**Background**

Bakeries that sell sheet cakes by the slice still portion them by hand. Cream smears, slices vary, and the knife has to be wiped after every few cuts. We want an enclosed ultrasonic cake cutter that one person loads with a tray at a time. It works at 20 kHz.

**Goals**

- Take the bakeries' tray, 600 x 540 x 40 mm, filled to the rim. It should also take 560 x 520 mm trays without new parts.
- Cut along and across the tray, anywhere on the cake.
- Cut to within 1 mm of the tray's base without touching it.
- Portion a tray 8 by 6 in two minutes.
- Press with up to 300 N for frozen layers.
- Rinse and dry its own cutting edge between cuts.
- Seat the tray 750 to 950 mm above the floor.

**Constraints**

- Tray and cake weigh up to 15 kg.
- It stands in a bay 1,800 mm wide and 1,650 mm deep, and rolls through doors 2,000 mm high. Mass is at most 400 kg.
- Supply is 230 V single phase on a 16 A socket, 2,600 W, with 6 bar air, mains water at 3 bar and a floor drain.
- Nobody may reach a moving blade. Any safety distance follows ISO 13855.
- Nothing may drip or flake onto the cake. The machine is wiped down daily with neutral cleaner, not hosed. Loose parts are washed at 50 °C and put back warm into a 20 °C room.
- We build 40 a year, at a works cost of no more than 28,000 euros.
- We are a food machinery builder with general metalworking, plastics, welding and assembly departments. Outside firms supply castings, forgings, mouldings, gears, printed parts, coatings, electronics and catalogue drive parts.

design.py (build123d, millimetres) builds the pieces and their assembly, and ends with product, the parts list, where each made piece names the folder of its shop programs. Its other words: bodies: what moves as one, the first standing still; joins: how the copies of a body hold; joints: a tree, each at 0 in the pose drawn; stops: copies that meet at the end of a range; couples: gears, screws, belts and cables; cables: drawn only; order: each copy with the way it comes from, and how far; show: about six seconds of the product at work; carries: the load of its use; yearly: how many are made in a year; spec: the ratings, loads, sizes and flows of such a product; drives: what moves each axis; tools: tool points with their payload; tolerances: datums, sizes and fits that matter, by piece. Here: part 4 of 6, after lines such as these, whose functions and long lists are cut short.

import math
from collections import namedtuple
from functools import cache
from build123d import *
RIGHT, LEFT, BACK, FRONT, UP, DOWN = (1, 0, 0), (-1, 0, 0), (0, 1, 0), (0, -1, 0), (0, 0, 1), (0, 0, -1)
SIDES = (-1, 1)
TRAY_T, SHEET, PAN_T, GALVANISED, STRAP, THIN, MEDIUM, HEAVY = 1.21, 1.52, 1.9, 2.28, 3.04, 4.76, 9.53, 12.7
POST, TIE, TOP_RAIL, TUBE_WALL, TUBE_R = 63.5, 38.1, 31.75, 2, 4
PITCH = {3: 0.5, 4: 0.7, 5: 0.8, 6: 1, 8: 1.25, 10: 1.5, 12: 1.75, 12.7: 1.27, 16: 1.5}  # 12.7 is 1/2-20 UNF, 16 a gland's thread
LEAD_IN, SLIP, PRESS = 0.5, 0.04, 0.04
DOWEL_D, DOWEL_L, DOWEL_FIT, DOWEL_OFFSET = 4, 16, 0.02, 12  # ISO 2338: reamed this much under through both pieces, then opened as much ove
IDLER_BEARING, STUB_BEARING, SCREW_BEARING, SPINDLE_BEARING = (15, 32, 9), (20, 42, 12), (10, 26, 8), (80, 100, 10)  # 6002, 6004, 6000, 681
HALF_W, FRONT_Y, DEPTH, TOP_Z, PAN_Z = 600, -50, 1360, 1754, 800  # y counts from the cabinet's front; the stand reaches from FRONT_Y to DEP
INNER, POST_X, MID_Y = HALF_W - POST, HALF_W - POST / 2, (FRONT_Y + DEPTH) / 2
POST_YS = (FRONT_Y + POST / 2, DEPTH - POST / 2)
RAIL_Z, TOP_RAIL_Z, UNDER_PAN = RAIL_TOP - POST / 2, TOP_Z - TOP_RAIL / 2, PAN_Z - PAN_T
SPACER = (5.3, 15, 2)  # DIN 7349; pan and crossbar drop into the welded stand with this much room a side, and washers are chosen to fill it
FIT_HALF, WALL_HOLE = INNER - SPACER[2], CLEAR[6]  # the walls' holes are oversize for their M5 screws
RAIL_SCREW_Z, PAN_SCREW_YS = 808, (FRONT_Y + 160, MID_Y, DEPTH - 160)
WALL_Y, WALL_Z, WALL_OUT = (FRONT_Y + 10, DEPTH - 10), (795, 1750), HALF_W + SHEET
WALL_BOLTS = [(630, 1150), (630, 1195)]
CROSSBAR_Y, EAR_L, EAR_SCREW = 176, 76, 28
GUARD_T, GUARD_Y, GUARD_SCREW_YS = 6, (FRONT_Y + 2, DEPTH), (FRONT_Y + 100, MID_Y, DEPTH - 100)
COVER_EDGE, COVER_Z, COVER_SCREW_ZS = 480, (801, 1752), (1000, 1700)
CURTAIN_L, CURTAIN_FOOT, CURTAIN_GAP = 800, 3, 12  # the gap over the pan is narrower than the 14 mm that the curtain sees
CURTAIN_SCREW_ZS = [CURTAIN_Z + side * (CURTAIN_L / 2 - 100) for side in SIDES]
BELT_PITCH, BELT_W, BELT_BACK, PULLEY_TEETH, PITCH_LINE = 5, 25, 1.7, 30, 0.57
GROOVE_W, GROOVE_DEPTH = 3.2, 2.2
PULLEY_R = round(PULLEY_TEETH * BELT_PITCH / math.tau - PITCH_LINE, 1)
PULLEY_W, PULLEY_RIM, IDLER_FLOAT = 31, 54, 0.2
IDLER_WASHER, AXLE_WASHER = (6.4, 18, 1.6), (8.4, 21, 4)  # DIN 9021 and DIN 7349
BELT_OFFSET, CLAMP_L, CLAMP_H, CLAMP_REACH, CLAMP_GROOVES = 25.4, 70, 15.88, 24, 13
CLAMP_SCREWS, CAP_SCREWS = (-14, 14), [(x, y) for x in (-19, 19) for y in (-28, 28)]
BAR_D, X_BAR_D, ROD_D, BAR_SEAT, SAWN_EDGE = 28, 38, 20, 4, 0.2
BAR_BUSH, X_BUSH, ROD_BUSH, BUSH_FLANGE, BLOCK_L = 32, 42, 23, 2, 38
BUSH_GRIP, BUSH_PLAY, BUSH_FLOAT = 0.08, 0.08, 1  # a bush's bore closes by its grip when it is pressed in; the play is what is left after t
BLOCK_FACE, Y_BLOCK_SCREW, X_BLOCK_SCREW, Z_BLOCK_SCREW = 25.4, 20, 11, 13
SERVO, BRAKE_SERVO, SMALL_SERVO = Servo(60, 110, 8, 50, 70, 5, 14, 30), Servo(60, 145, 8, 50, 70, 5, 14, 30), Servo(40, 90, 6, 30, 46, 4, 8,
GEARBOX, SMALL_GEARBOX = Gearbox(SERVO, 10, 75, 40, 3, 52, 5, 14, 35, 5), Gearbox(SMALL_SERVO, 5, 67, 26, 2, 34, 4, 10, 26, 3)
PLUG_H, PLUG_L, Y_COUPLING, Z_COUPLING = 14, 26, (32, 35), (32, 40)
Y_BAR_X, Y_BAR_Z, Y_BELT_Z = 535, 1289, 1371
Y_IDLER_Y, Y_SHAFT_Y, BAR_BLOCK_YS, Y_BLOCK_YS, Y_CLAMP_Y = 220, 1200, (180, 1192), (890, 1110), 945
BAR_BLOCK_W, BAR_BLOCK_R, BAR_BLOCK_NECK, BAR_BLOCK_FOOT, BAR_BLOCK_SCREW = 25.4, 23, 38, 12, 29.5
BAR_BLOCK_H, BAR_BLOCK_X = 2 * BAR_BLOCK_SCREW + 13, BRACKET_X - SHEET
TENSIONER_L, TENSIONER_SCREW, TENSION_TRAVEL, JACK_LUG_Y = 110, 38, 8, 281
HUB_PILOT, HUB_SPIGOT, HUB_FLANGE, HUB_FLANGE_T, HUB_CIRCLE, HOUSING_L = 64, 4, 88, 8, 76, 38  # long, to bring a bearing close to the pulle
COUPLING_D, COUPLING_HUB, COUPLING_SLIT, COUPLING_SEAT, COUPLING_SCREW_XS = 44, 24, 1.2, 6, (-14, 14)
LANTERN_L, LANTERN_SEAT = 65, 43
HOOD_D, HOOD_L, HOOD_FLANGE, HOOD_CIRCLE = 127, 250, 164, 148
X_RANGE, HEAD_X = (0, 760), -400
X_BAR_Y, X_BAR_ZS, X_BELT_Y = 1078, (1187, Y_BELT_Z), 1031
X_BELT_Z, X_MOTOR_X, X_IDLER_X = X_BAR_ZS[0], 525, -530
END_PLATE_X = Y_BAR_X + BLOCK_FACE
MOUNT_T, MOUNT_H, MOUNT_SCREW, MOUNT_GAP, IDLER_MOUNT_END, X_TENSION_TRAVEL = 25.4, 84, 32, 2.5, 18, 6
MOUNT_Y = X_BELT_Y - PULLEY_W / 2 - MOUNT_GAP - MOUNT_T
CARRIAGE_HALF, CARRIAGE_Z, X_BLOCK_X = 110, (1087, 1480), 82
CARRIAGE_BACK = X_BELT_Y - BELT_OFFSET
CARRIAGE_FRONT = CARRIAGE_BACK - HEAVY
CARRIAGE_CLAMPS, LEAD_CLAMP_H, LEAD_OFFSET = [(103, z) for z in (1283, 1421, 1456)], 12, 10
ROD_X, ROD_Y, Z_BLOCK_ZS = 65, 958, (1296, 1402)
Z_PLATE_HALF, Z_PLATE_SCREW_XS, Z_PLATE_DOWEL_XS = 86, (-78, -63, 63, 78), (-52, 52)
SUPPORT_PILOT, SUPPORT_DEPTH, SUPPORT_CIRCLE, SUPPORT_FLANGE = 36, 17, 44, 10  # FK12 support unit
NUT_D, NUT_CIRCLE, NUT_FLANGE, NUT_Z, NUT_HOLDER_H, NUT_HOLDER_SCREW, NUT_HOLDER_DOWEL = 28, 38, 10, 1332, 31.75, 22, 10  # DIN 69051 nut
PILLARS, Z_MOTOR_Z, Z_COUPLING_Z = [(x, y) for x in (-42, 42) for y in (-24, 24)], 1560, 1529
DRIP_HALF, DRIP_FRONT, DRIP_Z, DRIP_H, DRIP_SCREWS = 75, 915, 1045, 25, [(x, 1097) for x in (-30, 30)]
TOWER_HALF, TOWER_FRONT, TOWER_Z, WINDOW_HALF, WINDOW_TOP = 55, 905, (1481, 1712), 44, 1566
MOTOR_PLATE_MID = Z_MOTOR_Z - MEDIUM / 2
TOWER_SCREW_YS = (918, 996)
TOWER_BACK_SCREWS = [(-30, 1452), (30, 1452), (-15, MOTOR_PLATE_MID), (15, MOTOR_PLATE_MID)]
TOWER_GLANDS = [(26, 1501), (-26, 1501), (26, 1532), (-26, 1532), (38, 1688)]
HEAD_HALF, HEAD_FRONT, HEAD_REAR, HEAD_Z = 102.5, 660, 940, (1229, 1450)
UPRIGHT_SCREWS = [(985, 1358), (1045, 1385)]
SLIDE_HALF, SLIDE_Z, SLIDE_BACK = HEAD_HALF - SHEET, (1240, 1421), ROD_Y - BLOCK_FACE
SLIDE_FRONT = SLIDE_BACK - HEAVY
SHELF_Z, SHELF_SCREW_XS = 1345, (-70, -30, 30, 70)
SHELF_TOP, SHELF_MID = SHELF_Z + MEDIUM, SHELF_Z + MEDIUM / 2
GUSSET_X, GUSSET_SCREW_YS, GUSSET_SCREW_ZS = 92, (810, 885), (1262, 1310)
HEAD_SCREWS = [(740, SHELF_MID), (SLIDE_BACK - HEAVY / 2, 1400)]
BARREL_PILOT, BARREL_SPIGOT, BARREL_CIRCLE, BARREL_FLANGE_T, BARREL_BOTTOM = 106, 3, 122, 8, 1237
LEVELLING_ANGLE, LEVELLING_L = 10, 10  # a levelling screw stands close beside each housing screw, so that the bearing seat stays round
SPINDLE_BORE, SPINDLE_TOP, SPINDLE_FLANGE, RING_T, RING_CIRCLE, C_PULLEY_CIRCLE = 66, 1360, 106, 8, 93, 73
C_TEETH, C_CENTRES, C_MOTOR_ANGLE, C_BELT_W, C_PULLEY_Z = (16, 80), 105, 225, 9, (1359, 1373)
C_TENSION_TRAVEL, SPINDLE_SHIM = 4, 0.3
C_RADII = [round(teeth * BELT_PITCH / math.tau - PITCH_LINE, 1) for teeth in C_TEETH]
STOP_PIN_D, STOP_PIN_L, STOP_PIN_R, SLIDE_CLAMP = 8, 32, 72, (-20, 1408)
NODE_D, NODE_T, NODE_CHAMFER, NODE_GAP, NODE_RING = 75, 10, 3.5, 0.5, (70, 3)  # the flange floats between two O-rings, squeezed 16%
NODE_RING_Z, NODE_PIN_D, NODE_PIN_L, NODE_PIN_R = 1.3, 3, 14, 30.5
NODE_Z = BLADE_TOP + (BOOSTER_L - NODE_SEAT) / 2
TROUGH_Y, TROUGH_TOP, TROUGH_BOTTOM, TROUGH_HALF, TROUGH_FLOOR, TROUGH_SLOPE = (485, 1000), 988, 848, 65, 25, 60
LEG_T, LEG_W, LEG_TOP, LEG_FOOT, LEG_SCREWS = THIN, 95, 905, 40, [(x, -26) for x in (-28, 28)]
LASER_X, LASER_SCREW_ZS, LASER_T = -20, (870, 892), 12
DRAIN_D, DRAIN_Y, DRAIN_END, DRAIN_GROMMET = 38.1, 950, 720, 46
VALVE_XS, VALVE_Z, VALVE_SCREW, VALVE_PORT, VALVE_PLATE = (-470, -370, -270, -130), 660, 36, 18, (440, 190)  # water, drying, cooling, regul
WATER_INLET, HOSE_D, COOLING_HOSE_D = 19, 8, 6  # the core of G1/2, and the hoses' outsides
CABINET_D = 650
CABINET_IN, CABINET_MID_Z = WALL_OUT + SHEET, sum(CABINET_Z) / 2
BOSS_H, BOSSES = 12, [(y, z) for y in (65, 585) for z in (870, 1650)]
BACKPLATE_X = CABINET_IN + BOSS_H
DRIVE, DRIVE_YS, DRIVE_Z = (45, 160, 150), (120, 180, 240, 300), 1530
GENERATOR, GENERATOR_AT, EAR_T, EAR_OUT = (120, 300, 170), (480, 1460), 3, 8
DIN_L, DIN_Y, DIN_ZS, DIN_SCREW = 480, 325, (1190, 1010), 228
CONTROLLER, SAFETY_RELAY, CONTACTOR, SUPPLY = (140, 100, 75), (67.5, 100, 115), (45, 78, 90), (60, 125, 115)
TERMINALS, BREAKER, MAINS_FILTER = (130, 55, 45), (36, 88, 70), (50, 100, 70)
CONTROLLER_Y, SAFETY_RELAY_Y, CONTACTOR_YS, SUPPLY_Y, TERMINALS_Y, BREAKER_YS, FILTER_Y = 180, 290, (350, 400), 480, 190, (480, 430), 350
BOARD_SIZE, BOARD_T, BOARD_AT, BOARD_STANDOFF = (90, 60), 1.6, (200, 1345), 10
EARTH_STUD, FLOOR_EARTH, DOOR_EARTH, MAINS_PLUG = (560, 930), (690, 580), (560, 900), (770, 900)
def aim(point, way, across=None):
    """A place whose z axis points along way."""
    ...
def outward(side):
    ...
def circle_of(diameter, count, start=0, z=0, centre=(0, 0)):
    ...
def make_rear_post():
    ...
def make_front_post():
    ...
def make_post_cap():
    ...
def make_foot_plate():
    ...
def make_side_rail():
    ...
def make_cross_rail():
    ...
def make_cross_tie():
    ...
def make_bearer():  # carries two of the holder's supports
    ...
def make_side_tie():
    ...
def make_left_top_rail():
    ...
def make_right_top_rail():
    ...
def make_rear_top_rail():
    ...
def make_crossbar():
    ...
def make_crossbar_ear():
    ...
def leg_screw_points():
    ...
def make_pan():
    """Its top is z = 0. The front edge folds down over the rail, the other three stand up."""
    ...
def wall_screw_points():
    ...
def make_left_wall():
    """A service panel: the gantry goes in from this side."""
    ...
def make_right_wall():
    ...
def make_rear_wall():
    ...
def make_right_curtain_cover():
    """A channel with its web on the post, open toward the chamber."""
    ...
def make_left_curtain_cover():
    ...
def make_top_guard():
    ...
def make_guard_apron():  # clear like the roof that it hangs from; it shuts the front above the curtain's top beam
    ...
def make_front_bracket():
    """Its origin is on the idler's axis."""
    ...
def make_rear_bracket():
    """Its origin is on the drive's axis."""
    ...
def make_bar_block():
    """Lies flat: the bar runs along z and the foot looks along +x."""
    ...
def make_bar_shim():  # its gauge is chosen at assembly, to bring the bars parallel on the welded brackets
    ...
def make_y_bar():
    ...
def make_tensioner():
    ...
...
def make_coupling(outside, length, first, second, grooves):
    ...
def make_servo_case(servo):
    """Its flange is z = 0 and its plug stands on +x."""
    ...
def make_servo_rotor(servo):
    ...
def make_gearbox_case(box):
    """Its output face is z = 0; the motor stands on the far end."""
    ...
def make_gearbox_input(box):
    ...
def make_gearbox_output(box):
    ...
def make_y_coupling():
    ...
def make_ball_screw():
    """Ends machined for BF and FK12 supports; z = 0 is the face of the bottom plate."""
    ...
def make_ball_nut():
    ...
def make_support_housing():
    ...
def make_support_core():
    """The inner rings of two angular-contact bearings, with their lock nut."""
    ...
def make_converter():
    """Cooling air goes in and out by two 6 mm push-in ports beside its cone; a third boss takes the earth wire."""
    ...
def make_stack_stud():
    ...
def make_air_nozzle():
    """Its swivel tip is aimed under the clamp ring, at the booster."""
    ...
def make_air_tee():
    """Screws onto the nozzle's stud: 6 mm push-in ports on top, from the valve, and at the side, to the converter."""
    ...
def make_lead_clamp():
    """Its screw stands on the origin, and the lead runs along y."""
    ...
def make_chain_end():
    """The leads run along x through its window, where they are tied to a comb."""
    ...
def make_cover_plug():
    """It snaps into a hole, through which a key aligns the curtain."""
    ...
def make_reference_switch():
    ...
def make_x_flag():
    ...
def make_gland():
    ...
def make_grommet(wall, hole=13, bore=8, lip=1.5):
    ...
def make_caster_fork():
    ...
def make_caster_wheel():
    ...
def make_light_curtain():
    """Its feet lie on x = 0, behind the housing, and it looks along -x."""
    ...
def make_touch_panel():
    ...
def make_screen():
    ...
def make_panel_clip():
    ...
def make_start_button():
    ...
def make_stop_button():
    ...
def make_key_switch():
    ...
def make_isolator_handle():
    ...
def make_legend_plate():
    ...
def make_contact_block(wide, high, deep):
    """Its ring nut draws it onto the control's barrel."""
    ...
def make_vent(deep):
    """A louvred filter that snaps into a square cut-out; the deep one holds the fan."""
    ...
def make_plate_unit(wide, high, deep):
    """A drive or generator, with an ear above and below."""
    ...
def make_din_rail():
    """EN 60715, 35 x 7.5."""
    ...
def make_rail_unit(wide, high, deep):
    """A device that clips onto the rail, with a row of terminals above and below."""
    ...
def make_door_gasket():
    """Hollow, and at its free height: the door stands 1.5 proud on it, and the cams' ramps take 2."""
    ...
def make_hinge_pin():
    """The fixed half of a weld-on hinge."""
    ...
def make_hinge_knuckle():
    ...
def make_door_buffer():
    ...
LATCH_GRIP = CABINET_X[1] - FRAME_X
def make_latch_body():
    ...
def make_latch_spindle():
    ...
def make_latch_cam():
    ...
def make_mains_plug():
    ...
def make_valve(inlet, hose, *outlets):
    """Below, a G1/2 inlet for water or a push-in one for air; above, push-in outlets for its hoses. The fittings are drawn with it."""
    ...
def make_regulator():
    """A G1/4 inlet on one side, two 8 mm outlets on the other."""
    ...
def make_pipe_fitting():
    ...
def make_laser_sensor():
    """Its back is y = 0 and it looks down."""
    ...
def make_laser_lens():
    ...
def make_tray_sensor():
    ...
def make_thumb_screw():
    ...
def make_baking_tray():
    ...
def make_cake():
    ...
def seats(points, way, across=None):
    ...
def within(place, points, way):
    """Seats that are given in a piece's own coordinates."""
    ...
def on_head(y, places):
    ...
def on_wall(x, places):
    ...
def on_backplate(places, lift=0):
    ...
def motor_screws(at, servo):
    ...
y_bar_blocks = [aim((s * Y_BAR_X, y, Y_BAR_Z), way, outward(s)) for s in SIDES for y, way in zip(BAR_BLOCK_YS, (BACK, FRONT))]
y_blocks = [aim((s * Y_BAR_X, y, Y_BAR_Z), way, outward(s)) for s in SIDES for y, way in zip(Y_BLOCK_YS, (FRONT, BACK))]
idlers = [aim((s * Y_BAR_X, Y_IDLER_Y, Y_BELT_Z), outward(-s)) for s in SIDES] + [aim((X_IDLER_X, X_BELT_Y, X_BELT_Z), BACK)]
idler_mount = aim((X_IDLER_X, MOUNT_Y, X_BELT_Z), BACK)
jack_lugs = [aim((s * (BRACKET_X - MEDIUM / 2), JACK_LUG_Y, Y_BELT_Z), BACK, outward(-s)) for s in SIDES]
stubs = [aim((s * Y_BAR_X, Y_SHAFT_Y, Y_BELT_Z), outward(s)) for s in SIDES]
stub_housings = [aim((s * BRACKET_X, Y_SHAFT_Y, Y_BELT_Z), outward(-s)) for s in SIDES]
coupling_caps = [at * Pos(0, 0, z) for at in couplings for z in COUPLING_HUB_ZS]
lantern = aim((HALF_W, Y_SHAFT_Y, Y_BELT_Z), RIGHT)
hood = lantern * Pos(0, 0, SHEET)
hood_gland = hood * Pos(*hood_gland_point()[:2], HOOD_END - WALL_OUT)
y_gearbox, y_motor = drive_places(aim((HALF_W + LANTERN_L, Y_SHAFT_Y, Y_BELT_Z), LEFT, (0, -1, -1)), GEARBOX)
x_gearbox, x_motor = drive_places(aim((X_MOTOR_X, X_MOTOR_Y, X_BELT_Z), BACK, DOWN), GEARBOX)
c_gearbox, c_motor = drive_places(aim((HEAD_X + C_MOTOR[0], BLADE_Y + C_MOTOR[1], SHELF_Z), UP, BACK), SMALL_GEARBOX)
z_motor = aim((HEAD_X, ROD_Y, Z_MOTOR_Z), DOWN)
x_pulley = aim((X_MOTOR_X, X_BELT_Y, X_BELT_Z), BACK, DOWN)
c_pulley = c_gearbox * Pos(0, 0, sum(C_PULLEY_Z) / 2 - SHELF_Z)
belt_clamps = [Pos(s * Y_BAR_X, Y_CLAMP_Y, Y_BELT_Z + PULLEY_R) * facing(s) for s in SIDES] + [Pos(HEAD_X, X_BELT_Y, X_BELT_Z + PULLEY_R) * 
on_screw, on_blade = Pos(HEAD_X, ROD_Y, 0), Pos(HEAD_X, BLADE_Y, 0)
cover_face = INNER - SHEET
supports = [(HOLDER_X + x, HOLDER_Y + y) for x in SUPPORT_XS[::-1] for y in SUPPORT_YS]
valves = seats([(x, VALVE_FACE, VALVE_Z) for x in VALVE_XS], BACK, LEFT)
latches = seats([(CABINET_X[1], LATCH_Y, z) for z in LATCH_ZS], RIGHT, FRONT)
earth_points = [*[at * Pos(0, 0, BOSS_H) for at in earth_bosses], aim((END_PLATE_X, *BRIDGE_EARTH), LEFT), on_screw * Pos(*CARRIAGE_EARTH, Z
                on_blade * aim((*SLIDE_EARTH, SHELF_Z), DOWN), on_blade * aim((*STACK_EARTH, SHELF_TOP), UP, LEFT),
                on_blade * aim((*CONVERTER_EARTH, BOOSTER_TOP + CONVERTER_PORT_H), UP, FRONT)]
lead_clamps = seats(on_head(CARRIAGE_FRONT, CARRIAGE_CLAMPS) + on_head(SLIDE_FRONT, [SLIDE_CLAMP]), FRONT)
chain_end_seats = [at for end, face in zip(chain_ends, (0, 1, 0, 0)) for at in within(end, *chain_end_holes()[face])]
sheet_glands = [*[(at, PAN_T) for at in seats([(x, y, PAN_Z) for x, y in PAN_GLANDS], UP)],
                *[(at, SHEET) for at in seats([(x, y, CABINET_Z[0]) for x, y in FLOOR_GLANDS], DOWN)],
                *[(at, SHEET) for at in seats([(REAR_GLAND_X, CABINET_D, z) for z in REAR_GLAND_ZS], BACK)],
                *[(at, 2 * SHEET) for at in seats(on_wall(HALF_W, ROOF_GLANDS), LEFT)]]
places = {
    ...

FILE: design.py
    "Power supply": on_backplate([(SUPPLY_Y, DIN_ZS[0])]),
    "Terminal strip": on_backplate([(TERMINALS_Y, DIN_ZS[1])]),
    "Breaker": on_backplate([(y, DIN_ZS[1]) for y in BREAKER_YS]),
    "Mains filter": on_backplate([(FILTER_Y, DIN_ZS[1])]),
    "Clinch nut": seats(on_wall(BACKPLATE_X, unit_screw_points() + rail_screw_points()), LEFT),
    "Earth stud": on_backplate([EARTH_STUD], -GALVANISED),
    "Earth nut": on_backplate([EARTH_STUD]),
    "Standoff": on_backplate(standoff_points(), -GALVANISED),
    "Output board": on_backplate([BOARD_AT], BOARD_STANDOFF - GALVANISED),
    "Mains plug": [aim((*MAINS_PLUG, 26), BACK)],
    "Gland": [*[at for at, _ in sheet_glands], *seats(on_head(CARRIAGE_BACK + THIN, TOWER_GLANDS), BACK), hood_gland],
    "Gland nut": [at * aim((0, 0, -wall), DOWN) for at, wall in sheet_glands],
    "Nut": [*seats([(x, y, UNDER_PAN) for x, y in leg_screw_points()], DOWN), *seats(on_wall(-WALL_OUT, WALL_BOLTS), LEFT),
            *seats(on_wall(CABINET_IN, WALL_BOLTS), RIGHT)],
}

CAP, BUTTON, SUNK, SET, HEX = "ISO4762", "ISO7380", "ISO10642", "ISO4026", "ISO4017"
screws = {  # standard, thread, length and seats; all are A2 stainless
    "Pan screw": (BUTTON, 5, 16, [aim((s * (FIT_HALF - PAN_T), y, RAIL_SCREW_Z), outward(-s)) for s in SIDES for y in PAN_SCREW_YS]),
    "Wall screw": (BUTTON, 5, 12, seats(on_wall(-WALL_OUT, wall_screw_points()),
                                        LEFT) + seats(on_wall(WALL_OUT, [p for p in wall_screw_points() if p[0] > CABINET_D]), RIGHT)),
    "Cabinet screw": (CAP, 5, 12, seats(on_wall(CABINET_IN, cabinet_screw_points()), RIGHT)),
    "Wall bolt": (BUTTON, 6, 10, [at for s in SIDES for at in seats(on_wall(s * HALF_W, WALL_BOLTS), outward(-s))]),
    "Crossbar screw": (BUTTON, 5, 16, [aim((s * (FIT_HALF - THIN), CROSSBAR_Y + end * EAR_SCREW, TOP_RAIL_Z), outward(-s)) for s in SIDES for end in SIDES]),
    "Guard screw": (BUTTON, 5, 16, seats([(s * POST_X, y, TOP_Z + GUARD_T) for s in SIDES for y in GUARD_SCREW_YS], UP)),
    "Cover screw": (BUTTON, 5, 12, [aim((s * cover_face, POST_YS[0], z), outward(-s)) for s in SIDES for z in COVER_SCREW_ZS]),
    "Curtain screw": (CAP, 5, 16, [aim((s * (cover_face - CURTAIN_FOOT), POST_YS[0], z), outward(-s)) for s in SIDES for z in CURTAIN_SCREW_ZS]),
    "Bar block screw": (CAP, 6, 20, [aim((s * (BAR_BLOCK_X - BAR_BLOCK_FOOT), y, Y_BAR_Z + end * BAR_BLOCK_SCREW), outward(-s)) for s in SIDES
                                     for y in BAR_BLOCK_YS for end in SIDES]),
    "Bar set screw": (SET, 6, 8, [at * aim((-BAR_D / 2 - 8, 0, 0), LEFT) for at in y_bar_blocks]),
    "Tensioner screw": (CAP, 6, 16, [at for plate in places["Tensioner"] for at in within(plate, [(end * TENSIONER_SCREW, 0, MEDIUM) for end in SIDES], UP)]),
    "Y axle screw": (SUNK, 8, 20, [at * aim((0, 0, 0), DOWN) for at in places["Tensioner"]]),
    "Y jack screw": (SET, 5, 20, [at * Pos(0, 0, Y_IDLER_Y + TENSIONER_L / 2 + 20 - JACK_LUG_Y) for at in jack_lugs]),
    "X jack screw": (SET, 6, 10, [idler_mount * aim((IDLER_BEARING[0] / 2 + 10, 0, MOUNT_T / 2), RIGHT)]),
    "X axle screw": (CAP, 8, 20, [idler_mount * aim((0, 0, -AXLE_WASHER[2]), DOWN)]),
    "Idler screw": (BUTTON, 6, 16, [at * Pos(0, 0, PULLEY_W / 2 + IDLER_FLOAT + IDLER_WASHER[2]) for at in idlers]),
    "Housing screw": (CAP, 6, 16, [at for housing in stub_housings for at in within(housing, circle_of(HUB_CIRCLE, 4, 0, HUB_FLANGE_T), UP)]),
    "Pulley set screw": (SET, 5, 10, [at * aim((0, d / 2 + 10, 0), BACK) for at,
                                      d in zip([*stubs, x_pulley], (STUB_BEARING[0], STUB_BEARING[0], GEARBOX.shaft))]),
    "Coupling screw": (CAP, 5, 16, [at for cap in coupling_caps for at in within(cap, [(x, COUPLING_SEAT, 0) for x in COUPLING_SCREW_XS], BACK)]),
    "Lantern screw": (CAP, 6, 16, within(lantern, circle_of(HUB_CIRCLE, 4, 45, HUB_FLANGE_T), UP)),
    "Y gearbox screw": (CAP, 5, 50, within(y_gearbox, circle_of(GEARBOX.circle, 4, 45, LANTERN_SEAT), UP)),
    "X gearbox screw": (SUNK, 5, 16, within(x_gearbox, circle_of(GEARBOX.circle, 4, 45, MEDIUM), UP)),
    "Motor screw": (CAP, 5, 16, [at for motor in (y_motor, x_motor, z_motor) for at in motor_screws(motor, SERVO)]),
    "Hood screw": (BUTTON, 6, 12, within(hood, circle_of(HOOD_CIRCLE, 4, 45, STRAP), UP)),
    "Y block screw": (CAP, 6, 25, [at for b in y_blocks for at in within(b, [(BLOCK_FACE + HEAVY, end * Y_BLOCK_SCREW, 0) for end in SIDES], RIGHT)]),
    "X bar screw": (CAP, 12, 30, [aim((s * (END_PLATE_X + HEAVY), X_BAR_Y, z), outward(s)) for s in SIDES for z in X_BAR_ZS]),

    "Clamp screw": (CAP, 5, 25, [at for c in belt_clamps for at in within(c, [(BELT_OFFSET + HEAVY, y, -CLAMP_H / 2) for y in CLAMP_SCREWS], RIGHT)]),
    "Clamp cap screw": (CAP, 4, 20, [at for c in belt_clamps for at in within(c, [(x, y, BELT_BACK + STRAP) for x, y in CAP_SCREWS], UP)]),
    "Mount bolt": (HEX, 8, 25, [aim((s * (END_PLATE_X + HEAVY), MOUNT_Y + MOUNT_T / 2, X_BELT_Z + end * MOUNT_SCREW), outward(s)) for s in SIDES
                                for end in SIDES]),
    "Upright screw": (CAP, 6, 16, [at for s in SIDES for at in seats(on_wall(s * (END_PLATE_X + HEAVY + THIN), UPRIGHT_SCREWS), outward(s))]),
    "Chain screw": (BUTTON, 4, 6, [at * Pos(0, 0, SHEET) for at in chain_end_seats[:6]]),
    "Chain arm screw": (BUTTON, 4, 10, [at * Pos(0, 0, THIN) for at in chain_end_seats[6:]]),
    "Lead clamp screw": (CAP, 4, 20, [at * Pos(0, 0, LEAD_CLAMP_H) for at in lead_clamps]),
    "X block screw": (CAP, 6, 25, seats(on_head(CARRIAGE_FRONT, x_block_screw_points()), FRONT)),
    "Z plate screw": (CAP, 6, 25, seats(on_head(CARRIAGE_BACK, z_plate_points(Z_PLATE_SCREW_XS)), BACK)),
    "Rod screw": (CAP, 8, 20, [on_screw * aim((s * ROD_X, 0, z), way) for z, way in zip(CARRIAGE_Z, (DOWN, UP)) for s in SIDES]),
    "Support unit screw": (CAP, 4, 20, within(on_screw, circle_of(SUPPORT_CIRCLE, 4, 45, CARRIAGE_Z[1] + SUPPORT_FLANGE), UP)),
    "Ball nut screw": (CAP, 5, 20, within(on_screw, circle_of(NUT_CIRCLE, 4, 45, NUT_Z + NUT_FLANGE), UP)),
    "Pillar screw": (CAP, 5, 90, within(on_screw, [(x, y, Z_MOTOR_Z) for x, y in PILLARS], UP)),
    "Tower screw": (BUTTON, 4, 10, [aim((HEAD_X + s * TOWER_HALF, y, MOTOR_PLATE_MID), outward(s)) for s in SIDES for y in TOWER_SCREW_YS]),
    "Tower back screw": (CAP, 5, 12, seats(on_head(CARRIAGE_BACK + THIN, TOWER_BACK_SCREWS), BACK)),
    "Drip tray screw": (BUTTON, 5, 10, seats(on_head(CARRIAGE_BACK + SHEET, DRIP_SCREWS), BACK)),
    "Slide screw": (CAP, 6, 25, seats(on_head(SLIDE_FRONT, slide_front_screw_points()), FRONT)),
    "Shelf screw": (CAP, 5, 25, seats(on_head(SLIDE_BACK, slide_back_screw_points()), BACK)),
    "Gusset screw": (CAP, 5, 20, seats([(HEAD_X + s * GUSSET_X, y, SHELF_TOP) for s in SIDES for y in GUSSET_SCREW_YS], UP)),
    "Spindle housing screw": (CAP, 5, 16, within(on_blade, circle_of(BARREL_CIRCLE, 6, 0, SHELF_Z - BARREL_FLANGE_T), DOWN)),
    "Levelling screw": (SET, 5, LEVELLING_L, within(on_blade, levelling_points(SHELF_Z - LEVELLING_L), DOWN)),
    "Spindle pulley screw": (CAP, 3, 25, within(on_blade, circle_of(C_PULLEY_CIRCLE, 6, 0, C_PULLEY_Z[1] + STRAP), UP)),
    "Clamp ring screw": (CAP, 5, 20, within(on_blade, circle_of(RING_CIRCLE, 6, 0, NODE_Z - RING_T), DOWN)),
    "C gearbox screw": (BUTTON, 4, 16, within(c_gearbox, circle_of(SMALL_GEARBOX.circle, 4, 45, MEDIUM), UP)),
    "C motor screw": (CAP, 4, 12, motor_screws(c_motor, SMALL_SERVO)),
    "C set screw": (SET, 3, 4, [c_pulley * aim((0, SMALL_GEARBOX.shaft / 2 + 4, 0), BACK)]),
    "Head cover screw": (BUTTON, 4, 10, [at for s in SIDES for at in seats(on_wall(HEAD_X + s * HEAD_HALF, HEAD_SCREWS), outward(s))]),
    "Support screw": (CAP, 8, 20, seats([(x, y, UNDER_PAN - TUBE_WALL) for x, y in supports], DOWN)),
    "Leg screw": (BUTTON, 6, 16, seats([(x, y, PAN_Z + LEG_T) for x, y in leg_screw_points()], UP)),
    "Laser screw": (CAP, 3, 16, seats([(HEAD_X + LASER_X, TROUGH_Y[0] - LEG_T - LASER_T, z) for z in LASER_SCREW_ZS], FRONT)),
    "Valve screw": (CAP, 4, 8, [at for valve in valves for at in within(valve, [(end * VALVE_SCREW, 0, EAR_T) for end in SIDES], UP)]),
    "Backplate screw": (CAP, 6, 12, on_backplate(BOSSES)),
    "Unit screw": (BUTTON, 4, 8, on_backplate(unit_screw_points(), EAR_T) + on_backplate(rail_screw_points(), 1)),
    "Earth screw": (BUTTON, 6, 10, earth_points),  # each clamps a ring lug and a toothed washer, which are left out
    "Board screw": (CAP, 3, 6, on_backplate(standoff_points(), BOARD_STANDOFF - GALVANISED + BOARD_T)),
    "Latch screw": (BUTTON, 5, 8, [at * aim((0, 0, -LATCH_GRIP - 3), DOWN) for at in latches]),
}
places.update({name: size[3] for name, size in screws.items()})

# The screws are bought with a locking patch to DIN 267-28, which can be undone for service and cracks no plastic. The earth screws' threads stay bare.
locks = {**dict.fromkeys(screws, "nylon patch"), "Earth screw": "toothed lock washer"}

# Screws that go into a tube's wall take a rivet nut, under so much sheet
tube_screws = {"Pan screw": PAN_T + SPACER[2], "Wall screw": SHEET, "Cabinet screw": 2 * SHEET, "Crossbar screw": THIN + SPACER[2], "Guard screw": GUARD_T,
               "Cover screw": SHEET, "Curtain screw": SHEET + CURTAIN_FOOT}
places["Rivet nut"] = [at * Pos(0, 0, -grip) for name, grip in tube_screws.items() for at in places[name]]
places["Spacer washer"] = [at * Pos(0, 0, -tube_screws[name]) for name in ("Pan screw", "Crossbar screw") for at in places[name]]


def placed(name, piece):
    return [at * piece for at in places[name]]


def fitted(name):
    return placed(name, make_screw(*screws[name][:3]))


if __name__ == "__main__":
    assembly = Compound(children=[
        *placed("Front post", make_front_post()),  # Front post
        *placed("Rear post", make_rear_post()),  # Rear post
        *placed("Post cap", make_post_cap()),  # Post cap
        *placed("Foot plate", make_foot_plate()),  # Foot plate
        *placed("Side rail", make_side_rail()),  # Side rail
        *placed("Cross rail", make_cross_rail()),  # Cross rail
        *placed("Bearer", make_bearer()),  # Bearer
        *placed("Cross tie", make_cross_tie()),  # Cross tie
        *placed("Side tie", make_side_tie()),  # Side tie
        *placed("Left top rail", make_left_top_rail()),  # Left top rail
        *placed("Right top rail", make_right_top_rail()),  # Right top rail
        *placed("Rear top rail", make_rear_top_rail()),  # Rear top rail
        *placed("Crossbar", make_crossbar()),  # Crossbar
        *placed("Crossbar ear", make_crossbar_ear()),  # Crossbar ear
        *placed("Pan", make_pan()),  # Pan
        *placed("Left wall", make_left_wall()),  # Left wall
        *placed("Right wall", make_right_wall()),  # Right wall
        *placed("Rear wall", make_rear_wall()),  # Rear wall
        *placed("Left curtain cover", make_left_curtain_cover()),  # Left curtain cover
        *placed("Right curtain cover", make_right_curtain_cover()),  # Right curtain cover
        *placed("Cover plug", make_cover_plug()),  # Cover plug
        *placed("Top guard", make_top_guard()),  # Top guard
        *placed("Guard apron", make_guard_apron()),  # Guard apron
        *placed("Caster fork", make_caster_fork()),  # Caster fork
        *placed("Caster wheel", make_caster_wheel()),  # Caster wheel
        *placed("Curtain sender", make_light_curtain()),  # Curtain sender
        *placed("Curtain receiver", make_light_curtain()),  # Curtain receiver
        *placed("Grommet", make_grommet(TUBE_WALL)),  # Grommet
        *placed("Front bracket", make_front_bracket()),  # Front bracket
        *placed("Rear bracket", make_rear_bracket()),  # Rear bracket
        *placed("Bar block", make_bar_block()),  # Bar block
        *placed("Bar shim", make_bar_shim()),  # Bar shim
        *placed("Y bar", make_y_bar()),  # Y bar
        *placed("Y collar", make_collar(BAR_D)),  # Y collar
        *placed("Tensioner", make_tensioner()),  # Tensioner
        *placed("Jack lug", make_jack_lug()),  # Jack lug
        *placed("Y axle", make_y_axle()),  # Y axle
        *placed("X axle", make_x_axle()),  # X axle
        *placed("Axle washer", make_ring(*AXLE_WASHER)),  # Axle washer
        *placed("Idler", make_idler()),  # Idler
        *placed("Idler inner ring", make_inner_ring(*IDLER_BEARING)),  # Idler inner ring
        *placed("Idler outer ring", make_outer_ring(*IDLER_BEARING)),  # Idler outer ring
        *placed("Idler washer", make_ring(*IDLER_WASHER)),  # Idler washer
        *placed("Stub housing", make_stub_housing()),  # Stub housing
        *placed("Stub inner ring", make_inner_ring(*STUB_BEARING)),  # Stub inner ring
        *placed("Stub outer ring", make_outer_ring(*STUB_BEARING)),  # Stub outer ring
        *placed("Idle stub", make_idle_stub()),  # Idle stub
        *placed("Drive stub", make_drive_stub()),  # Drive stub
        *placed("Key", make_key()),  # Key
        *placed("Y pulley", make_y_pulley()),  # Y pulley
        *placed("Cross shaft", make_cross_shaft()),  # Cross shaft
        *placed("Coupling base", make_coupling_base()),  # Coupling base
        *placed("Coupling cap", make_coupling_hub(tapped=False)),  # Coupling cap
        *placed("Y belt", make_belt(PULLEY_R, PULLEY_R, Y_SHAFT_Y - Y_IDLER_Y, BELT_W)),  # Y belt
        *placed("Lantern", make_lantern()),  # Lantern
        *placed("Lip seal", make_ring(25, GEARBOX.pilot + PRESS, 7)),  # Lip seal
        *placed("Y coupling", make_y_coupling()),  # Y coupling
        *placed("Hood flange", make_hood_flange()),  # Hood flange
        *placed("Hood tube", make_hood_tube()),  # Hood tube
        *placed("Hood cap", make_hood_cap()),  # Hood cap
        *placed("Door buffer", make_door_buffer()),  # Door buffer
        *placed("Gearbox case", make_gearbox_case(GEARBOX)),  # Gearbox case
        *placed("Gearbox input", make_gearbox_input(GEARBOX)),  # Gearbox input
        *placed("Gearbox output", make_gearbox_output(GEARBOX)),  # Gearbox output
        *placed("Servo case", make_servo_case(SERVO)),  # Servo case
        *placed("Servo rotor", make_servo_rotor(SERVO)),  # Servo rotor
        *placed("Reference switch", make_reference_switch()),  # Reference switch
        *placed("Left end plate", make_left_end_plate()),  # Left end plate
        *placed("Right end plate", make_right_end_plate()),  # Right end plate
        *placed("X bar", make_x_bar()),  # X bar
        *placed("Y block", make_y_block()),  # Y block
        *placed("X block", make_x_block()),  # X block
        *placed("Floating bush", make_bush(BAR_D, BAR_BUSH, 39, 30, BUSH_FLOAT)),  # Floating bush
        *placed("Y bush", make_bush(BAR_D, BAR_BUSH, 39, 30)),  # Y bush
        *placed("X bush", make_bush(X_BAR_D, X_BUSH, 48, 30)),  # X bush
        *placed("X collar", make_collar(X_BAR_D)),  # X collar
        *placed("Dowel", make_dowel(DOWEL_D, DOWEL_L)),  # Dowel
        *placed("Belt clamp", make_belt_clamp()),  # Belt clamp
        *placed("Clamp cap", make_clamp_cap()),  # Clamp cap
        *placed("X motor mount", make_x_motor_mount()),  # X motor mount
        *placed("X idler mount", make_x_idler_mount()),  # X idler mount
        *placed("X pulley", make_x_pulley()),  # X pulley
        *placed("X belt", make_belt(PULLEY_R, PULLEY_R, X_MOTOR_X - X_IDLER_X, BELT_W)),  # X belt
        *placed("X flag", make_x_flag()),  # X flag
        *placed("Y chain tray", make_y_chain_tray()),  # Y chain tray
        *placed("X chain tray", make_x_chain_tray()),  # X chain tray
        *placed("Left upright", make_left_upright()),  # Left upright
        *placed("Right upright", make_right_upright()),  # Right upright
        *placed("Chain end", make_chain_end()),  # Chain end
        *placed("Lead clamp", make_lead_clamp()),  # Lead clamp
        *placed("Carriage plate", make_carriage_plate()),  # Carriage plate
        *placed("Z bottom plate", make_z_bottom_plate()),  # Z bottom plate
        *placed("Z top plate", make_z_top_plate()),  # Z top plate
        *placed("Z rod", make_z_rod()),  # Z rod
        *placed("Rod collar", make_collar(ROD_D)),  # Rod collar
        *placed("Ball screw", make_ball_screw()),  # Ball screw
        *placed("Ball nut", make_ball_nut()),  # Ball nut
        *placed("Screw inner ring", make_inner_ring(*SCREW_BEARING)),  # Screw inner ring
        *placed("Screw outer ring", make_outer_ring(*SCREW_BEARING)),  # Screw outer ring
        *placed("Support housing", make_support_housing()),  # Support housing
        *placed("Support core", make_support_core()),  # Support core
        *placed("Z coupling", make_coupling(*Z_COUPLING, 10, BRAKE_SERVO.shaft, (-4, 0, 4))),  # Z coupling
        *placed("Pillar", make_pillar()),  # Pillar
        *placed("Z motor plate", make_z_motor_plate()),  # Z motor plate
        *placed("Z servo case", make_servo_case(BRAKE_SERVO)),  # Z servo case
        *placed("Z servo rotor", make_servo_rotor(BRAKE_SERVO)),  # Z servo rotor
        *placed("Tower", make_tower()),  # Tower
        *placed("Tower back", make_tower_back()),  # Tower back
        *placed("Drip tray", make_drip_tray()),  # Drip tray
        *placed("Drip tray end", make_drip_tray_end()),  # Drip tray end
        *placed("Slide plate", make_slide_plate()),  # Slide plate
        *placed("Z block", make_z_block()),  # Z block
        *placed("Rod bush", make_bush(ROD_D, ROD_BUSH, 30, 32)),  # Rod bush
        *placed("Nut holder", make_nut_holder()),  # Nut holder
        *placed("Shelf", make_shelf()),  # Shelf
        *placed("Gusset", make_gusset()),  # Gusset
        *placed("Head cover", make_head_cover()),  # Head cover
        *placed("Head cover side", make_head_cover_side()),  # Head cover side
        *placed("Spindle housing", make_spindle_housing()),  # Spindle housing
        *placed("Spindle inner ring", make_inner_ring(*SPINDLE_BEARING)),  # Spindle inner ring
        *placed("Spindle outer ring", make_outer_ring(*SPINDLE_BEARING)),  # Spindle outer ring
        *placed("Spindle", make_spindle()),  # Spindle
        *placed("Spindle shim", make_ring(SPINDLE_BEARING[0] + 0.1, 86, SPINDLE_SHIM)),  # Spindle shim
        *placed("Spindle pulley", make_spindle_pulley()),  # Spindle pulley
        *placed("Stop ring", make_stop_ring()),  # Stop ring
        *placed("Stop pin", make_dowel(STOP_PIN_D, STOP_PIN_L)),  # Stop pin
        *placed("Clamp ring", make_clamp_ring()),  # Clamp ring
        *placed("Node pin", make_dowel(NODE_PIN_D, NODE_PIN_L)),  # Node pin
        *placed("Node O-ring", make_o_ring(*NODE_RING)),  # Node O-ring
        *placed("Booster", make_booster()),  # Booster
        *placed("Converter", make_converter()),  # Converter
        *placed("Stack stud", make_stack_stud()),  # Stack stud
        *placed("Blade", make_blade()),  # Blade
        *placed("C gearbox case", make_gearbox_case(SMALL_GEARBOX)),  # C gearbox case
        *placed("C gearbox input", make_gearbox_input(SMALL_GEARBOX)),  # C gearbox input
        *placed("C gearbox output", make_gearbox_output(SMALL_GEARBOX)),  # C gearbox output
        *placed("C servo case", make_servo_case(SMALL_SERVO)),  # C servo case
        *placed("C servo rotor", make_servo_rotor(SMALL_SERVO)),  # C servo rotor
        *placed("C pulley", make_c_pulley()),  # C pulley
        *placed("C belt", make_belt(*C_RADII[::-1], C_CENTRES, C_BELT_W)),  # C belt
        *placed("Shelf grommet", make_grommet(MEDIUM)),  # Shelf grommet
        *placed("Air nozzle", make_air_nozzle()),  # Air nozzle
        *placed("Air tee", make_air_tee()),  # Air tee
        *placed("Trough", make_trough()),  # Trough
        *placed("Trough front", make_trough_front()),  # Trough front
        *placed("Trough rear", make_trough_rear()),  # Trough rear
        *placed("Trough leg", make_trough_leg()),  # Trough leg
        *placed("Trough lid", make_trough_lid()),  # Trough lid
        *placed("Spray pipe", make_spray_pipe()),  # Spray pipe
        *placed("Pipe fitting", make_pipe_fitting()),  # Pipe fitting
        *placed("Drain pipe", make_drain_pipe()),  # Drain pipe
        *placed("Drain grommet", make_grommet(PAN_T, DRAIN_GROMMET, DRAIN_D - 1, 4)),  # Drain grommet
        *placed("Laser sensor", make_laser_sensor()),  # Laser sensor
        *placed("Laser lens", make_laser_lens()),  # Laser lens
        *placed("Valve plate", make_valve_plate()),  # Valve plate
        *placed("Water valve", make_valve(WATER_INLET, HOSE_D, -VALVE_PORT, VALVE_PORT)),  # Water valve
        *placed("Drying valve", make_valve(HOSE_D, HOSE_D, -VALVE_PORT, VALVE_PORT)),  # Drying valve
        *placed("Cooling valve", make_valve(HOSE_D, COOLING_HOSE_D, 0)),  # Cooling valve
        *placed("Regulator", make_regulator()),  # Regulator
        *placed("Holder", make_holder()),  # Holder
        *placed("Datum post", make_datum_post()),  # Datum post
        *placed("Holder support", make_holder_support()),  # Holder support
        *placed("Holder pad", make_holder_pad()),  # Holder pad
        *placed("Tray stop", make_tray_stop()),  # Tray stop
        *placed("Side stop", make_side_stop()),  # Side stop
        *placed("Thumb screw", make_thumb_screw()),  # Thumb screw
        *placed("Tray sensor", make_tray_sensor()),  # Tray sensor
        *placed("Sensor nut", make_nut(30, 36, 5)),  # Sensor nut
        *placed("Baking tray", make_baking_tray()),  # Baking tray
        *placed("Cake", make_cake()),  # Cake
        *placed("Cabinet shell", make_cabinet_shell()),  # Cabinet shell
        *placed("Cabinet top", make_cabinet_top()),  # Cabinet top
        *placed("Cabinet floor", make_cabinet_floor()),  # Cabinet floor
        *placed("Door frame", make_door_frame()),  # Door frame
        *placed("Door gasket", make_door_gasket()),  # Door gasket
        *placed("Door", make_door()),  # Door
        *placed("Door rib", make_door_rib()),  # Door rib
        *placed("Hinge pin", make_hinge_pin()),  # Hinge pin
        *placed("Hinge knuckle", make_hinge_knuckle()),  # Hinge knuckle
        *placed("Latch body", make_latch_body()),  # Latch body
        *placed("Latch spindle", make_latch_spindle()),  # Latch spindle
        *placed("Latch cam", make_latch_cam()),  # Latch cam
        *placed("Latch nut", make_nut(22, 27, 5)),  # Latch nut
        *placed("Weld boss", make_weld_boss()),  # Weld boss
        *placed("Backplate", make_backplate()),  # Backplate
        *placed("Touch panel", make_touch_panel()),  # Touch panel
        *placed("Screen", make_screen()),  # Screen
        *placed("Panel clip", make_panel_clip()),  # Panel clip
        *placed("Start button", make_start_button()),  # Start button
        *placed("Legend plate", make_legend_plate()),  # Legend plate
        *placed("Stop button", make_stop_button()),  # Stop button
        *placed("Key switch", make_key_switch()),  # Key switch
        *placed("Contact block", make_contact_block(30, 40, 55)),  # Contact block
        *placed("Isolator handle", make_isolator_handle()),  # Isolator handle
        *placed("Isolator", make_contact_block(50, 60, 65)),  # Isolator
        *placed("Filter fan", make_vent(50)),  # Filter fan
        *placed("Air outlet", make_vent(15)),  # Air outlet
        *placed("Servo drive", make_plate_unit(*DRIVE)),  # Servo drive
        *placed("Generator", make_plate_unit(*GENERATOR)),  # Generator
        *placed("DIN rail", make_din_rail()),  # DIN rail
        *placed("Controller", make_rail_unit(*CONTROLLER)),  # Controller
        *placed("Safety relay", make_rail_unit(*SAFETY_RELAY)),  # Safety relay
        *placed("Contactor", make_rail_unit(*CONTACTOR)),  # Contactor
        *placed("Power supply", make_rail_unit(*SUPPLY)),  # Power supply
        *placed("Terminal strip", make_rail_unit(*TERMINALS)),  # Terminal strip
        *placed("Breaker", make_rail_unit(*BREAKER)),  # Breaker
        *placed("Mains filter", make_rail_unit(*MAINS_FILTER)),  # Mains filter
        *placed("Clinch nut", make_clinch_nut()),  # Clinch nut
        *placed("Earth stud", make_earth_stud()),  # Earth stud
        *placed("Earth nut", make_nut(5, 8, 4.7)),  # Earth nut
        *placed("Standoff", make_ring(3, 4.2, BOARD_STANDOFF)),  # Standoff
        *placed("Output board", make_output_board()),  # Output board
        *placed("Mains plug", make_mains_plug()),  # Mains plug
        *placed("Gland", make_gland()),  # Gland
        *placed("Gland nut", make_nut(16, 20, 4.5)),  # Gland nut
        *placed("Nut", make_nut(6, 10, 5.2)),  # Nut
        *placed("Rivet nut", make_rivet_nut()),  # Rivet nut
        *placed("Spacer washer", make_ring(*SPACER)),  # Spacer washer
        *fitted("Pan screw"),  # Pan screw
        *fitted("Wall screw"),  # Wall screw
        *fitted("Cabinet screw"),  # Cabinet screw
        *fitted("Wall bolt"),  # Wall bolt
        *fitted("Crossbar screw"),  # Crossbar screw
        *fitted("Guard screw"),  # Guard screw
        *fitted("Cover screw"),  # Cover screw
        *fitted("Curtain screw"),  # Curtain screw
        *fitted("Bar block screw"),  # Bar block screw
        *fitted("Bar set screw"),  # Bar set screw
        *fitted("Tensioner screw"),  # Tensioner screw
        *fitted("Y axle screw"),  # Y axle screw
        *fitted("Y jack screw"),  # Y jack screw
        *fitted("X jack screw"),  # X jack screw
        *fitted("X axle screw"),  # X axle screw
        *fitted("Idler screw"),  # Idler screw
        *fitted("Housing screw"),  # Housing screw
        *fitted("Pulley set screw"),  # Pulley set screw
        *fitted("Coupling screw"),  # Coupling screw
        *fitted("Lantern screw"),  # Lantern screw
        *fitted("Y gearbox screw"),  # Y gearbox screw
        *fitted("X gearbox screw"),  # X gearbox screw
        *fitted("Motor screw"),  # Motor screw
        *fitted("Hood screw"),  # Hood screw
        *fitted("Y block screw"),  # Y block screw
        *fitted("X bar screw"),  # X bar screw
        *fitted("Clamp screw"),  # Clamp screw
        *fitted("Clamp cap screw"),  # Clamp cap screw
        *fitted("Mount bolt"),  # Mount bolt
        *fitted("Upright screw"),  # Upright screw
        *fitted("Chain screw"),  # Chain screw
        *fitted("Chain arm screw"),  # Chain arm screw
        *fitted("Lead clamp screw"),  # Lead clamp screw
        *fitted("X block screw"),  # X block screw
        *fitted("Z plate screw"),  # Z plate screw
        *fitted("Rod screw"),  # Rod screw
        *fitted("Support unit screw"),  # Support unit screw
        *fitted("Ball nut screw"),  # Ball nut screw
        *fitted("Pillar screw"),  # Pillar screw
        *fitted("Tower screw"),  # Tower screw
        *fitted("Tower back screw"),  # Tower back screw
        *fitted("Drip tray screw"),  # Drip tray screw
        *fitted("Slide screw"),  # Slide screw
        *fitted("Shelf screw"),  # Shelf screw
        *fitted("Gusset screw"),  # Gusset screw
        *fitted("Spindle housing screw"),  # Spindle housing screw
        *fitted("Levelling screw"),  # Levelling screw
        *fitted("Spindle pulley screw"),  # Spindle pulley screw
        *fitted("Clamp ring screw"),  # Clamp ring screw
        *fitted("C gearbox screw"),  # C gearbox screw
        *fitted("C motor screw"),  # C motor screw
        *fitted("C set screw"),  # C set screw
        *fitted("Head cover screw"),  # Head cover screw
        *fitted("Support screw"),  # Support screw
        *fitted("Leg screw"),  # Leg screw
        *fitted("Laser screw"),  # Laser screw
        *fitted("Valve screw"),  # Valve screw
        *fitted("Backplate screw"),  # Backplate screw
        *fitted("Unit screw"),  # Unit screw
        *fitted("Earth screw"),  # Earth screw
        *fitted("Board screw"),  # Board screw
        *fitted("Latch screw"),  # Latch screw
    ])


# What the pieces are


def made(material, finish, *names):
    return {name: {"folder": name.lower().replace(" ", "_"), "material": material, "finish": finish} for name in names}


def bought(text, finish, material, **grams):
    """One bought part, or the parts of one unit, each with its mass."""
    return {name.replace("_", " "): {"bought": text, "finish": finish, "material": material, **({"grams": g} if g else {})} for name, g in grams.items()}


def thread(male, d, pitch, start, end):
    return {"male": male, "d": d, "pitch": pitch, "from": list(start), "to": list(end)}


def axial(male, d, pitch, z0, z1):
    return [thread(male, d, pitch, (0, 0, z0), (0, 0, z1))]


def gearbox_threads(box):
    front = [thread(False, box.screw, PITCH[box.screw], p, (*p[:2], -9)) for p in circle_of(box.circle, 4, 45)]
    return front + [thread(False, box.servo.screw, PITCH[box.servo.screw], p, (*p[:2], p[2] + 12)) for p in circle_of(box.servo.circle, 4, 45, -box.length)]


def set_screw_thread(m, radius, bore):
    return [thread(False, m, PITCH[m], (0, radius - GROOVE_DEPTH, 0), (0, bore / 2, 0))]


STEEL, WET_STEEL, ALUMINIUM, BRIGHT, BLUE = "stainless steel 304", "stainless steel 316", "aluminium 6061-T6", "stainless steel", "#0a58c8"

pieces = {
    **made(STEEL, BRIGHT, "Front post", "Rear post", "Post cap", "Foot plate", "Side rail", "Cross rail", "Bearer", "Cross tie", "Side tie", "Left top rail",
           "Right top rail",
           "Rear top rail", "Crossbar", "Crossbar ear", "Pan", "Left wall", "Right wall", "Rear wall", "Left curtain cover", "Right curtain cover"),
    **made(STEEL, BRIGHT, "Front bracket", "Rear bracket", "Bar shim", "Tensioner", "Jack lug", "Y axle", "X axle", "Idle stub", "Drive stub",
           "Cross shaft",
           "Hood flange", "Hood tube", "Hood cap", "Left end plate", "Right end plate", "Clamp cap", "Pillar", "Tower", "Tower back", "Drip tray", "Head cover",
           "Head cover side", "Spindle", "Clamp ring"),
    **made(STEEL, BRIGHT, "Y chain tray", "X chain tray", "Left upright", "Right upright", "Drip tray end", "Stop ring"),
    **made(STEEL, BRIGHT, "Valve plate", "Holder support", "Datum post", "Holder pad", "Tray stop", "Cabinet shell", "Cabinet top", "Cabinet floor",
           "Door frame", "Door",
           "Door rib", "Weld boss"),
    **made(WET_STEEL, BRIGHT, "Y bar", "X bar", "Z rod", "Trough", "Trough front", "Trough rear", "Trough leg", "Trough lid", "Spray pipe", "Drain pipe"),
    **made(ALUMINIUM, "anodised aluminium", "Bar block", "Stub housing", "Lantern", "Y block", "X block", "Z block", "Belt clamp", "X motor mount",
           "X idler mount",
           "Carriage plate", "Z bottom plate", "Z top plate", "Z motor plate", "Slide plate", "Nut holder", "Shelf", "Gusset", "Spindle housing",
           "Spindle pulley"),
    **made("aluminium 7075-T6", BLUE + " anodised aluminium", "Booster"),
    # Grade 2 is the only titanium in stock, so the blade is tuned for it and driven gently: 85 MPa in the web, half its fatigue limit.
    **made("titanium grade 2", "titanium", "Blade"),
    **made("PC", "clear", "Top guard", "Guard apron"),
    **made("acetal (POM)", BLUE + " plastic", "Side stop"),
    **made("HDPE", BLUE + " plastic", "Holder"),
    **made("galvanised steel DX51D", "zinc steel", "Backplate"),
    **made("FR4", "green plastic", "Output board"),
    **{name: {"bought": f"{standard} M{m}x{length} with {locks[name]}", "finish": BRIGHT, "material": STEEL} for name, (standard, m, length, _) in screws.items()},
    **bought("ISO4032 M6", BRIGHT, STEEL, Nut=0),
    **bought("ISO4032 M5", BRIGHT, STEEL, Earth_nut=0),
    **bought("STUD M5x15", BRIGHT, STEEL, Earth_stud=0),
    **bought(f"ISO2338 {DOWEL_D}x{DOWEL_L}", BRIGHT, STEEL, Dowel=0),
    **bought(f"ISO2338 {STOP_PIN_D}x{STOP_PIN_L}", BRIGHT, STEEL, Stop_pin=0),
    **bought(f"ISO2338 {NODE_PIN_D}x{NODE_PIN_L}", BRIGHT, STEEL, Node_pin=0),
    "Node O-ring": {"bought": "ORING {}x{}".format(*NODE_RING), "finish": "black rubber", "material": "rubber FKM"},  # 90 Shore A
    **bought("CLINCH M4", BRIGHT, STEEL, Clinch_nut=0),
    **bought("flush rivet nut M5, 7 x 11", BRIGHT, STEEL, Rivet_nut=0),
    **bought("STANDOFF M3x10", BRIGHT, STEEL, Standoff=0),
    **bought("GLAND M16", "grey plastic", "PA6", Gland=0),
    **bought("gland lock nut M16 x 1.5", "grey plastic", "PA6", Gland_nut=1),
    **bought("grommet 13 x 8", "black rubber", "rubber EPDM", Grommet=0),
    **bought("grommet 13 x 8, for a 10 mm wall", "black rubber", "rubber EPDM", Shelf_grommet=0),
    **bought("pipe grommet 46 x 38", "black rubber", "rubber EPDM", Drain_grommet=0),
    **bought("sealed ball bearing 6002-2RS, 15 x 32 x 9", BRIGHT, "stainless steel 420", Idler_inner_ring=0, Idler_outer_ring=0),
    **bought("sealed ball bearing 6004-2RS, 20 x 42 x 12", BRIGHT, "stainless steel 420", Stub_inner_ring=0, Stub_outer_ring=0),
    **bought("sealed ball bearing 6000-2RS, 10 x 26 x 8", BRIGHT, "stainless steel 420", Screw_inner_ring=0, Screw_outer_ring=0),
    **bought("sealed thin-section ball bearing 6816-2RS, 80 x 100 x 10", BRIGHT, "stainless steel 420", Spindle_inner_ring=55, Spindle_outer_ring=95),
    **bought("DIN 9021 washer 6.4 x 18 x 1.6", BRIGHT, STEEL, Idler_washer=0),
    **bought("DIN 7349 washer 8.4 x 21 x 4", BRIGHT, STEEL, Axle_washer=0),
    **bought("DIN 7349 washer 5.3 x 15 x 2", BRIGHT, STEEL, Spacer_washer=0),
    **bought("snap-in hole plug 20", "dark grey plastic", "PA6", Cover_plug=0),
    **bought("cable clamp block for 4 to 7 mm", "grey plastic", "PA6", Lead_clamp=0),
    **bought("enclosed energy chain, 20 x 26 inside, R60, 690 long for Y and 650 for X: end bracket with comb", "grey plastic", "PA6-GF30", Chain_end=210),
    **bought("bearing shim 80 x 86, 0.1 to 0.5 thick", BRIGHT, STEEL, Spindle_shim=0),  # chosen at assembly, to take out the spindle's end play
    **bought("DIN 6885 A key 6 x 6 x 25", BRIGHT, STEEL, Key=0),
    **bought("food-grade polymer flanged bush 28 x 32 x 30", "white plastic", "acetal (POM)", Y_bush=0),
    **bought("food-grade polymer flanged bush 28 x 32 x 30, floating 1 sideways", "white plastic", "acetal (POM)", Floating_bush=0),
    **bought("food-grade polymer flanged bush 38 x 42 x 30", "white plastic", "acetal (POM)", X_bush=0),
    **bought("food-grade polymer flanged bush 20 x 23 x 32", "white plastic", "acetal (POM)", Rod_bush=0),
    **bought("clamp collar 28 with polyurethane buffer", BRIGHT, STEEL, Y_collar=0),
    **bought("clamp collar 38 with polyurethane buffer", BRIGHT, STEEL, X_collar=0),
    **bought("clamp collar 20 with polyurethane buffer", BRIGHT, STEEL, Rod_collar=0),
    **bought("radial lip seal 25 x 40 x 7", "black rubber", "rubber FKM", Lip_seal=0),
    **bought("bellows clamp coupling 19.05 / 19.05 with split hubs, 30 N m", BRIGHT, STEEL, Coupling_base=0),
    **bought("cap of a split clamp hub 19.05", BRIGHT, STEEL, Coupling_cap=0),
    **bought("elastomer clamp coupling 14 / 14, 16 N m, 32 N m peak", "aluminium", ALUMINIUM, Y_coupling=70),
    **bought("bellows clamp coupling 10 / 14, 4.5 N m", "aluminium", ALUMINIUM, Z_coupling=60),
    **bought("timing pulley HTD 5M, 30 teeth, 25 wide, bore 20", BRIGHT, STEEL, Y_pulley=0),
    **bought("timing pulley HTD 5M, 30 teeth, 25 wide, bore 14", BRIGHT, STEEL, X_pulley=0),
    **bought("timing idler HTD 5M, 30 teeth, 25 wide, bored for two 6002 bearings", BRIGHT, STEEL, Idler=0),
    **bought("timing pulley HTD 5M, 16 teeth, 9 wide, bore 10", "aluminium", ALUMINIUM, C_pulley=0),
    **bought("open polyurethane timing belt HTD 5M 25 x 2110, joined in its clamp", "white plastic", "TPU", Y_belt=0),
    **bought("open polyurethane timing belt HTD 5M 25 x 2260, joined in its clamp", "white plastic", "TPU", X_belt=0),
    **bought("timing belt HTD 475-5M-9", "white plastic", "TPU", C_belt=0),
    **bought("servo motor 230 V 400 W, 1.27 N m, multiturn absolute encoder", BLUE + " paint", ALUMINIUM, Servo_case=950, Servo_rotor=400),
    **bought("servo motor 230 V 400 W, 1.27 N m, 24 V brake, multiturn absolute encoder", "black paint", ALUMINIUM, Z_servo_case=1350, Z_servo_rotor=500),
    **bought("servo motor 230 V 100 W, 0.32 N m, multiturn absolute encoder", BLUE + " paint", ALUMINIUM, C_servo_case=370, C_servo_rotor=130),
    **bought("planetary gearbox size 60, 10:1, with clamp hub and output bearings for 3000 N", BLUE + " paint", "steel C45",
             Gearbox_case=620, Gearbox_input=80, Gearbox_output=230),
    **bought("planetary gearbox size 40, 5:1, with clamp hub", BLUE + " paint", "steel C45", C_gearbox_case=240, C_gearbox_input=30, C_gearbox_output=90),
    **bought("ball screw 16 x 10 with flange nut", "steel", "stainless steel 420", Ball_screw=620, Ball_nut=220),
    **bought("FK12 support unit, paired angular-contact bearings", "blackened steel", "steel C45", Support_housing=180, Support_core=45),
    **bought("air-cooled ultrasonic converter 20 kHz 1000 W", BRIGHT, STEEL, Converter=1500),
    **bought("stud 1/2-20 UNF x 30", "steel", "alloy steel 42CrMo4", Stack_stud=0),
    **bought("swivel air nozzle on a stalk, M8 x 1", BRIGHT, STEEL, Air_nozzle=0),
    **bought("push-in tee 6, with an M8 x 1 socket", BRIGHT, STEEL, Air_tee=0),
    **bought("inductive proximity sensor M8, 24 V, 4 mm on any metal", BRIGHT, STEEL, Reference_switch=12),
    **bought("hexagon spacer M6 x 110", BRIGHT, STEEL, X_flag=0),
    **bought("inductive proximity sensor M30, 24 V, 15 mm on any metal", "#123c8c plastic", "PBT-GF30", Tray_sensor=130),
    **bought("thin nut M30 x 1.5", BRIGHT, STEEL, Sensor_nut=0),
    **bought("laser sensor 24 V", "dark grey plastic", "ABS", Laser_sensor=30),
    **bought("laser sensor 24 V", "#d02040 plastic", "acrylic", Laser_lens=3),
    **bought("braked swivel castor 100, M12 stem", BRIGHT, STEEL, Caster_fork=520),
    **bought("braked swivel castor 100, M12 stem", "dark grey plastic", "PA6", Caster_wheel=260),
    **bought("safety light curtain sender, 800 high, 14 mm, 24 V", "#7a4a14 plastic", ALUMINIUM, Curtain_sender=1000),
    **bought("safety light curtain receiver, 800 high, 14 mm, 24 V", "#7a4a14 plastic", ALUMINIUM, Curtain_receiver=1000),
    **bought("compression fitting 12.7 with an 8 mm push-in end", BRIGHT, WET_STEEL, Pipe_fitting=25),
    **bought("solenoid water valve G1/2, 24 V 8 W, normally shut, with check valve and flow switch", BRIGHT, WET_STEEL, Water_valve=650),
    **bought("solenoid air valve, 8 mm push-in ports, 24 V 8 W, normally shut", BRIGHT, WET_STEEL, Drying_valve=550),
    **bought("solenoid air valve, push-in ports 8 mm in and 6 mm out, 24 V 8 W, normally shut, with throttle", BRIGHT, WET_STEEL, Cooling_valve=550),
    **bought("air filter regulator 6 bar with pressure switch", "dark grey paint", ALUMINIUM, Regulator=450),
    **bought("knurled thumb screw M6 x 30", BRIGHT, STEEL, Thumb_screw=0),
    **bought("baking tray 600 x 540 x 40", "aluminium", "aluminium 5052-H32", Baking_tray=0),
    **bought("sheet cake", "#d8702c paint", "foam", Cake=6000),
    **bought("7 inch touch panel, 24 V 6 W", "#9aa6c0 plastic", "PC-ABS V0", Touch_panel=720),
    **bought("7 inch touch panel, 24 V 6 W", "white plastic", "glass", Screen=35),
    **bought("panel mounting clip", "black plastic", "PA6-GF30", Panel_clip=0),
    **bought("push button 22 mm", "#18c018 plastic", "PC", Start_button=30),
    **bought("emergency stop button 22 mm, 40 mm head", "#d03048 plastic", "PC", Stop_button=50),
    **bought("emergency stop legend plate", "#e8d040 plastic", "PC", Legend_plate=0),
    **bought("key switch 22 mm", "dark grey plastic", "PC", Key_switch=40),
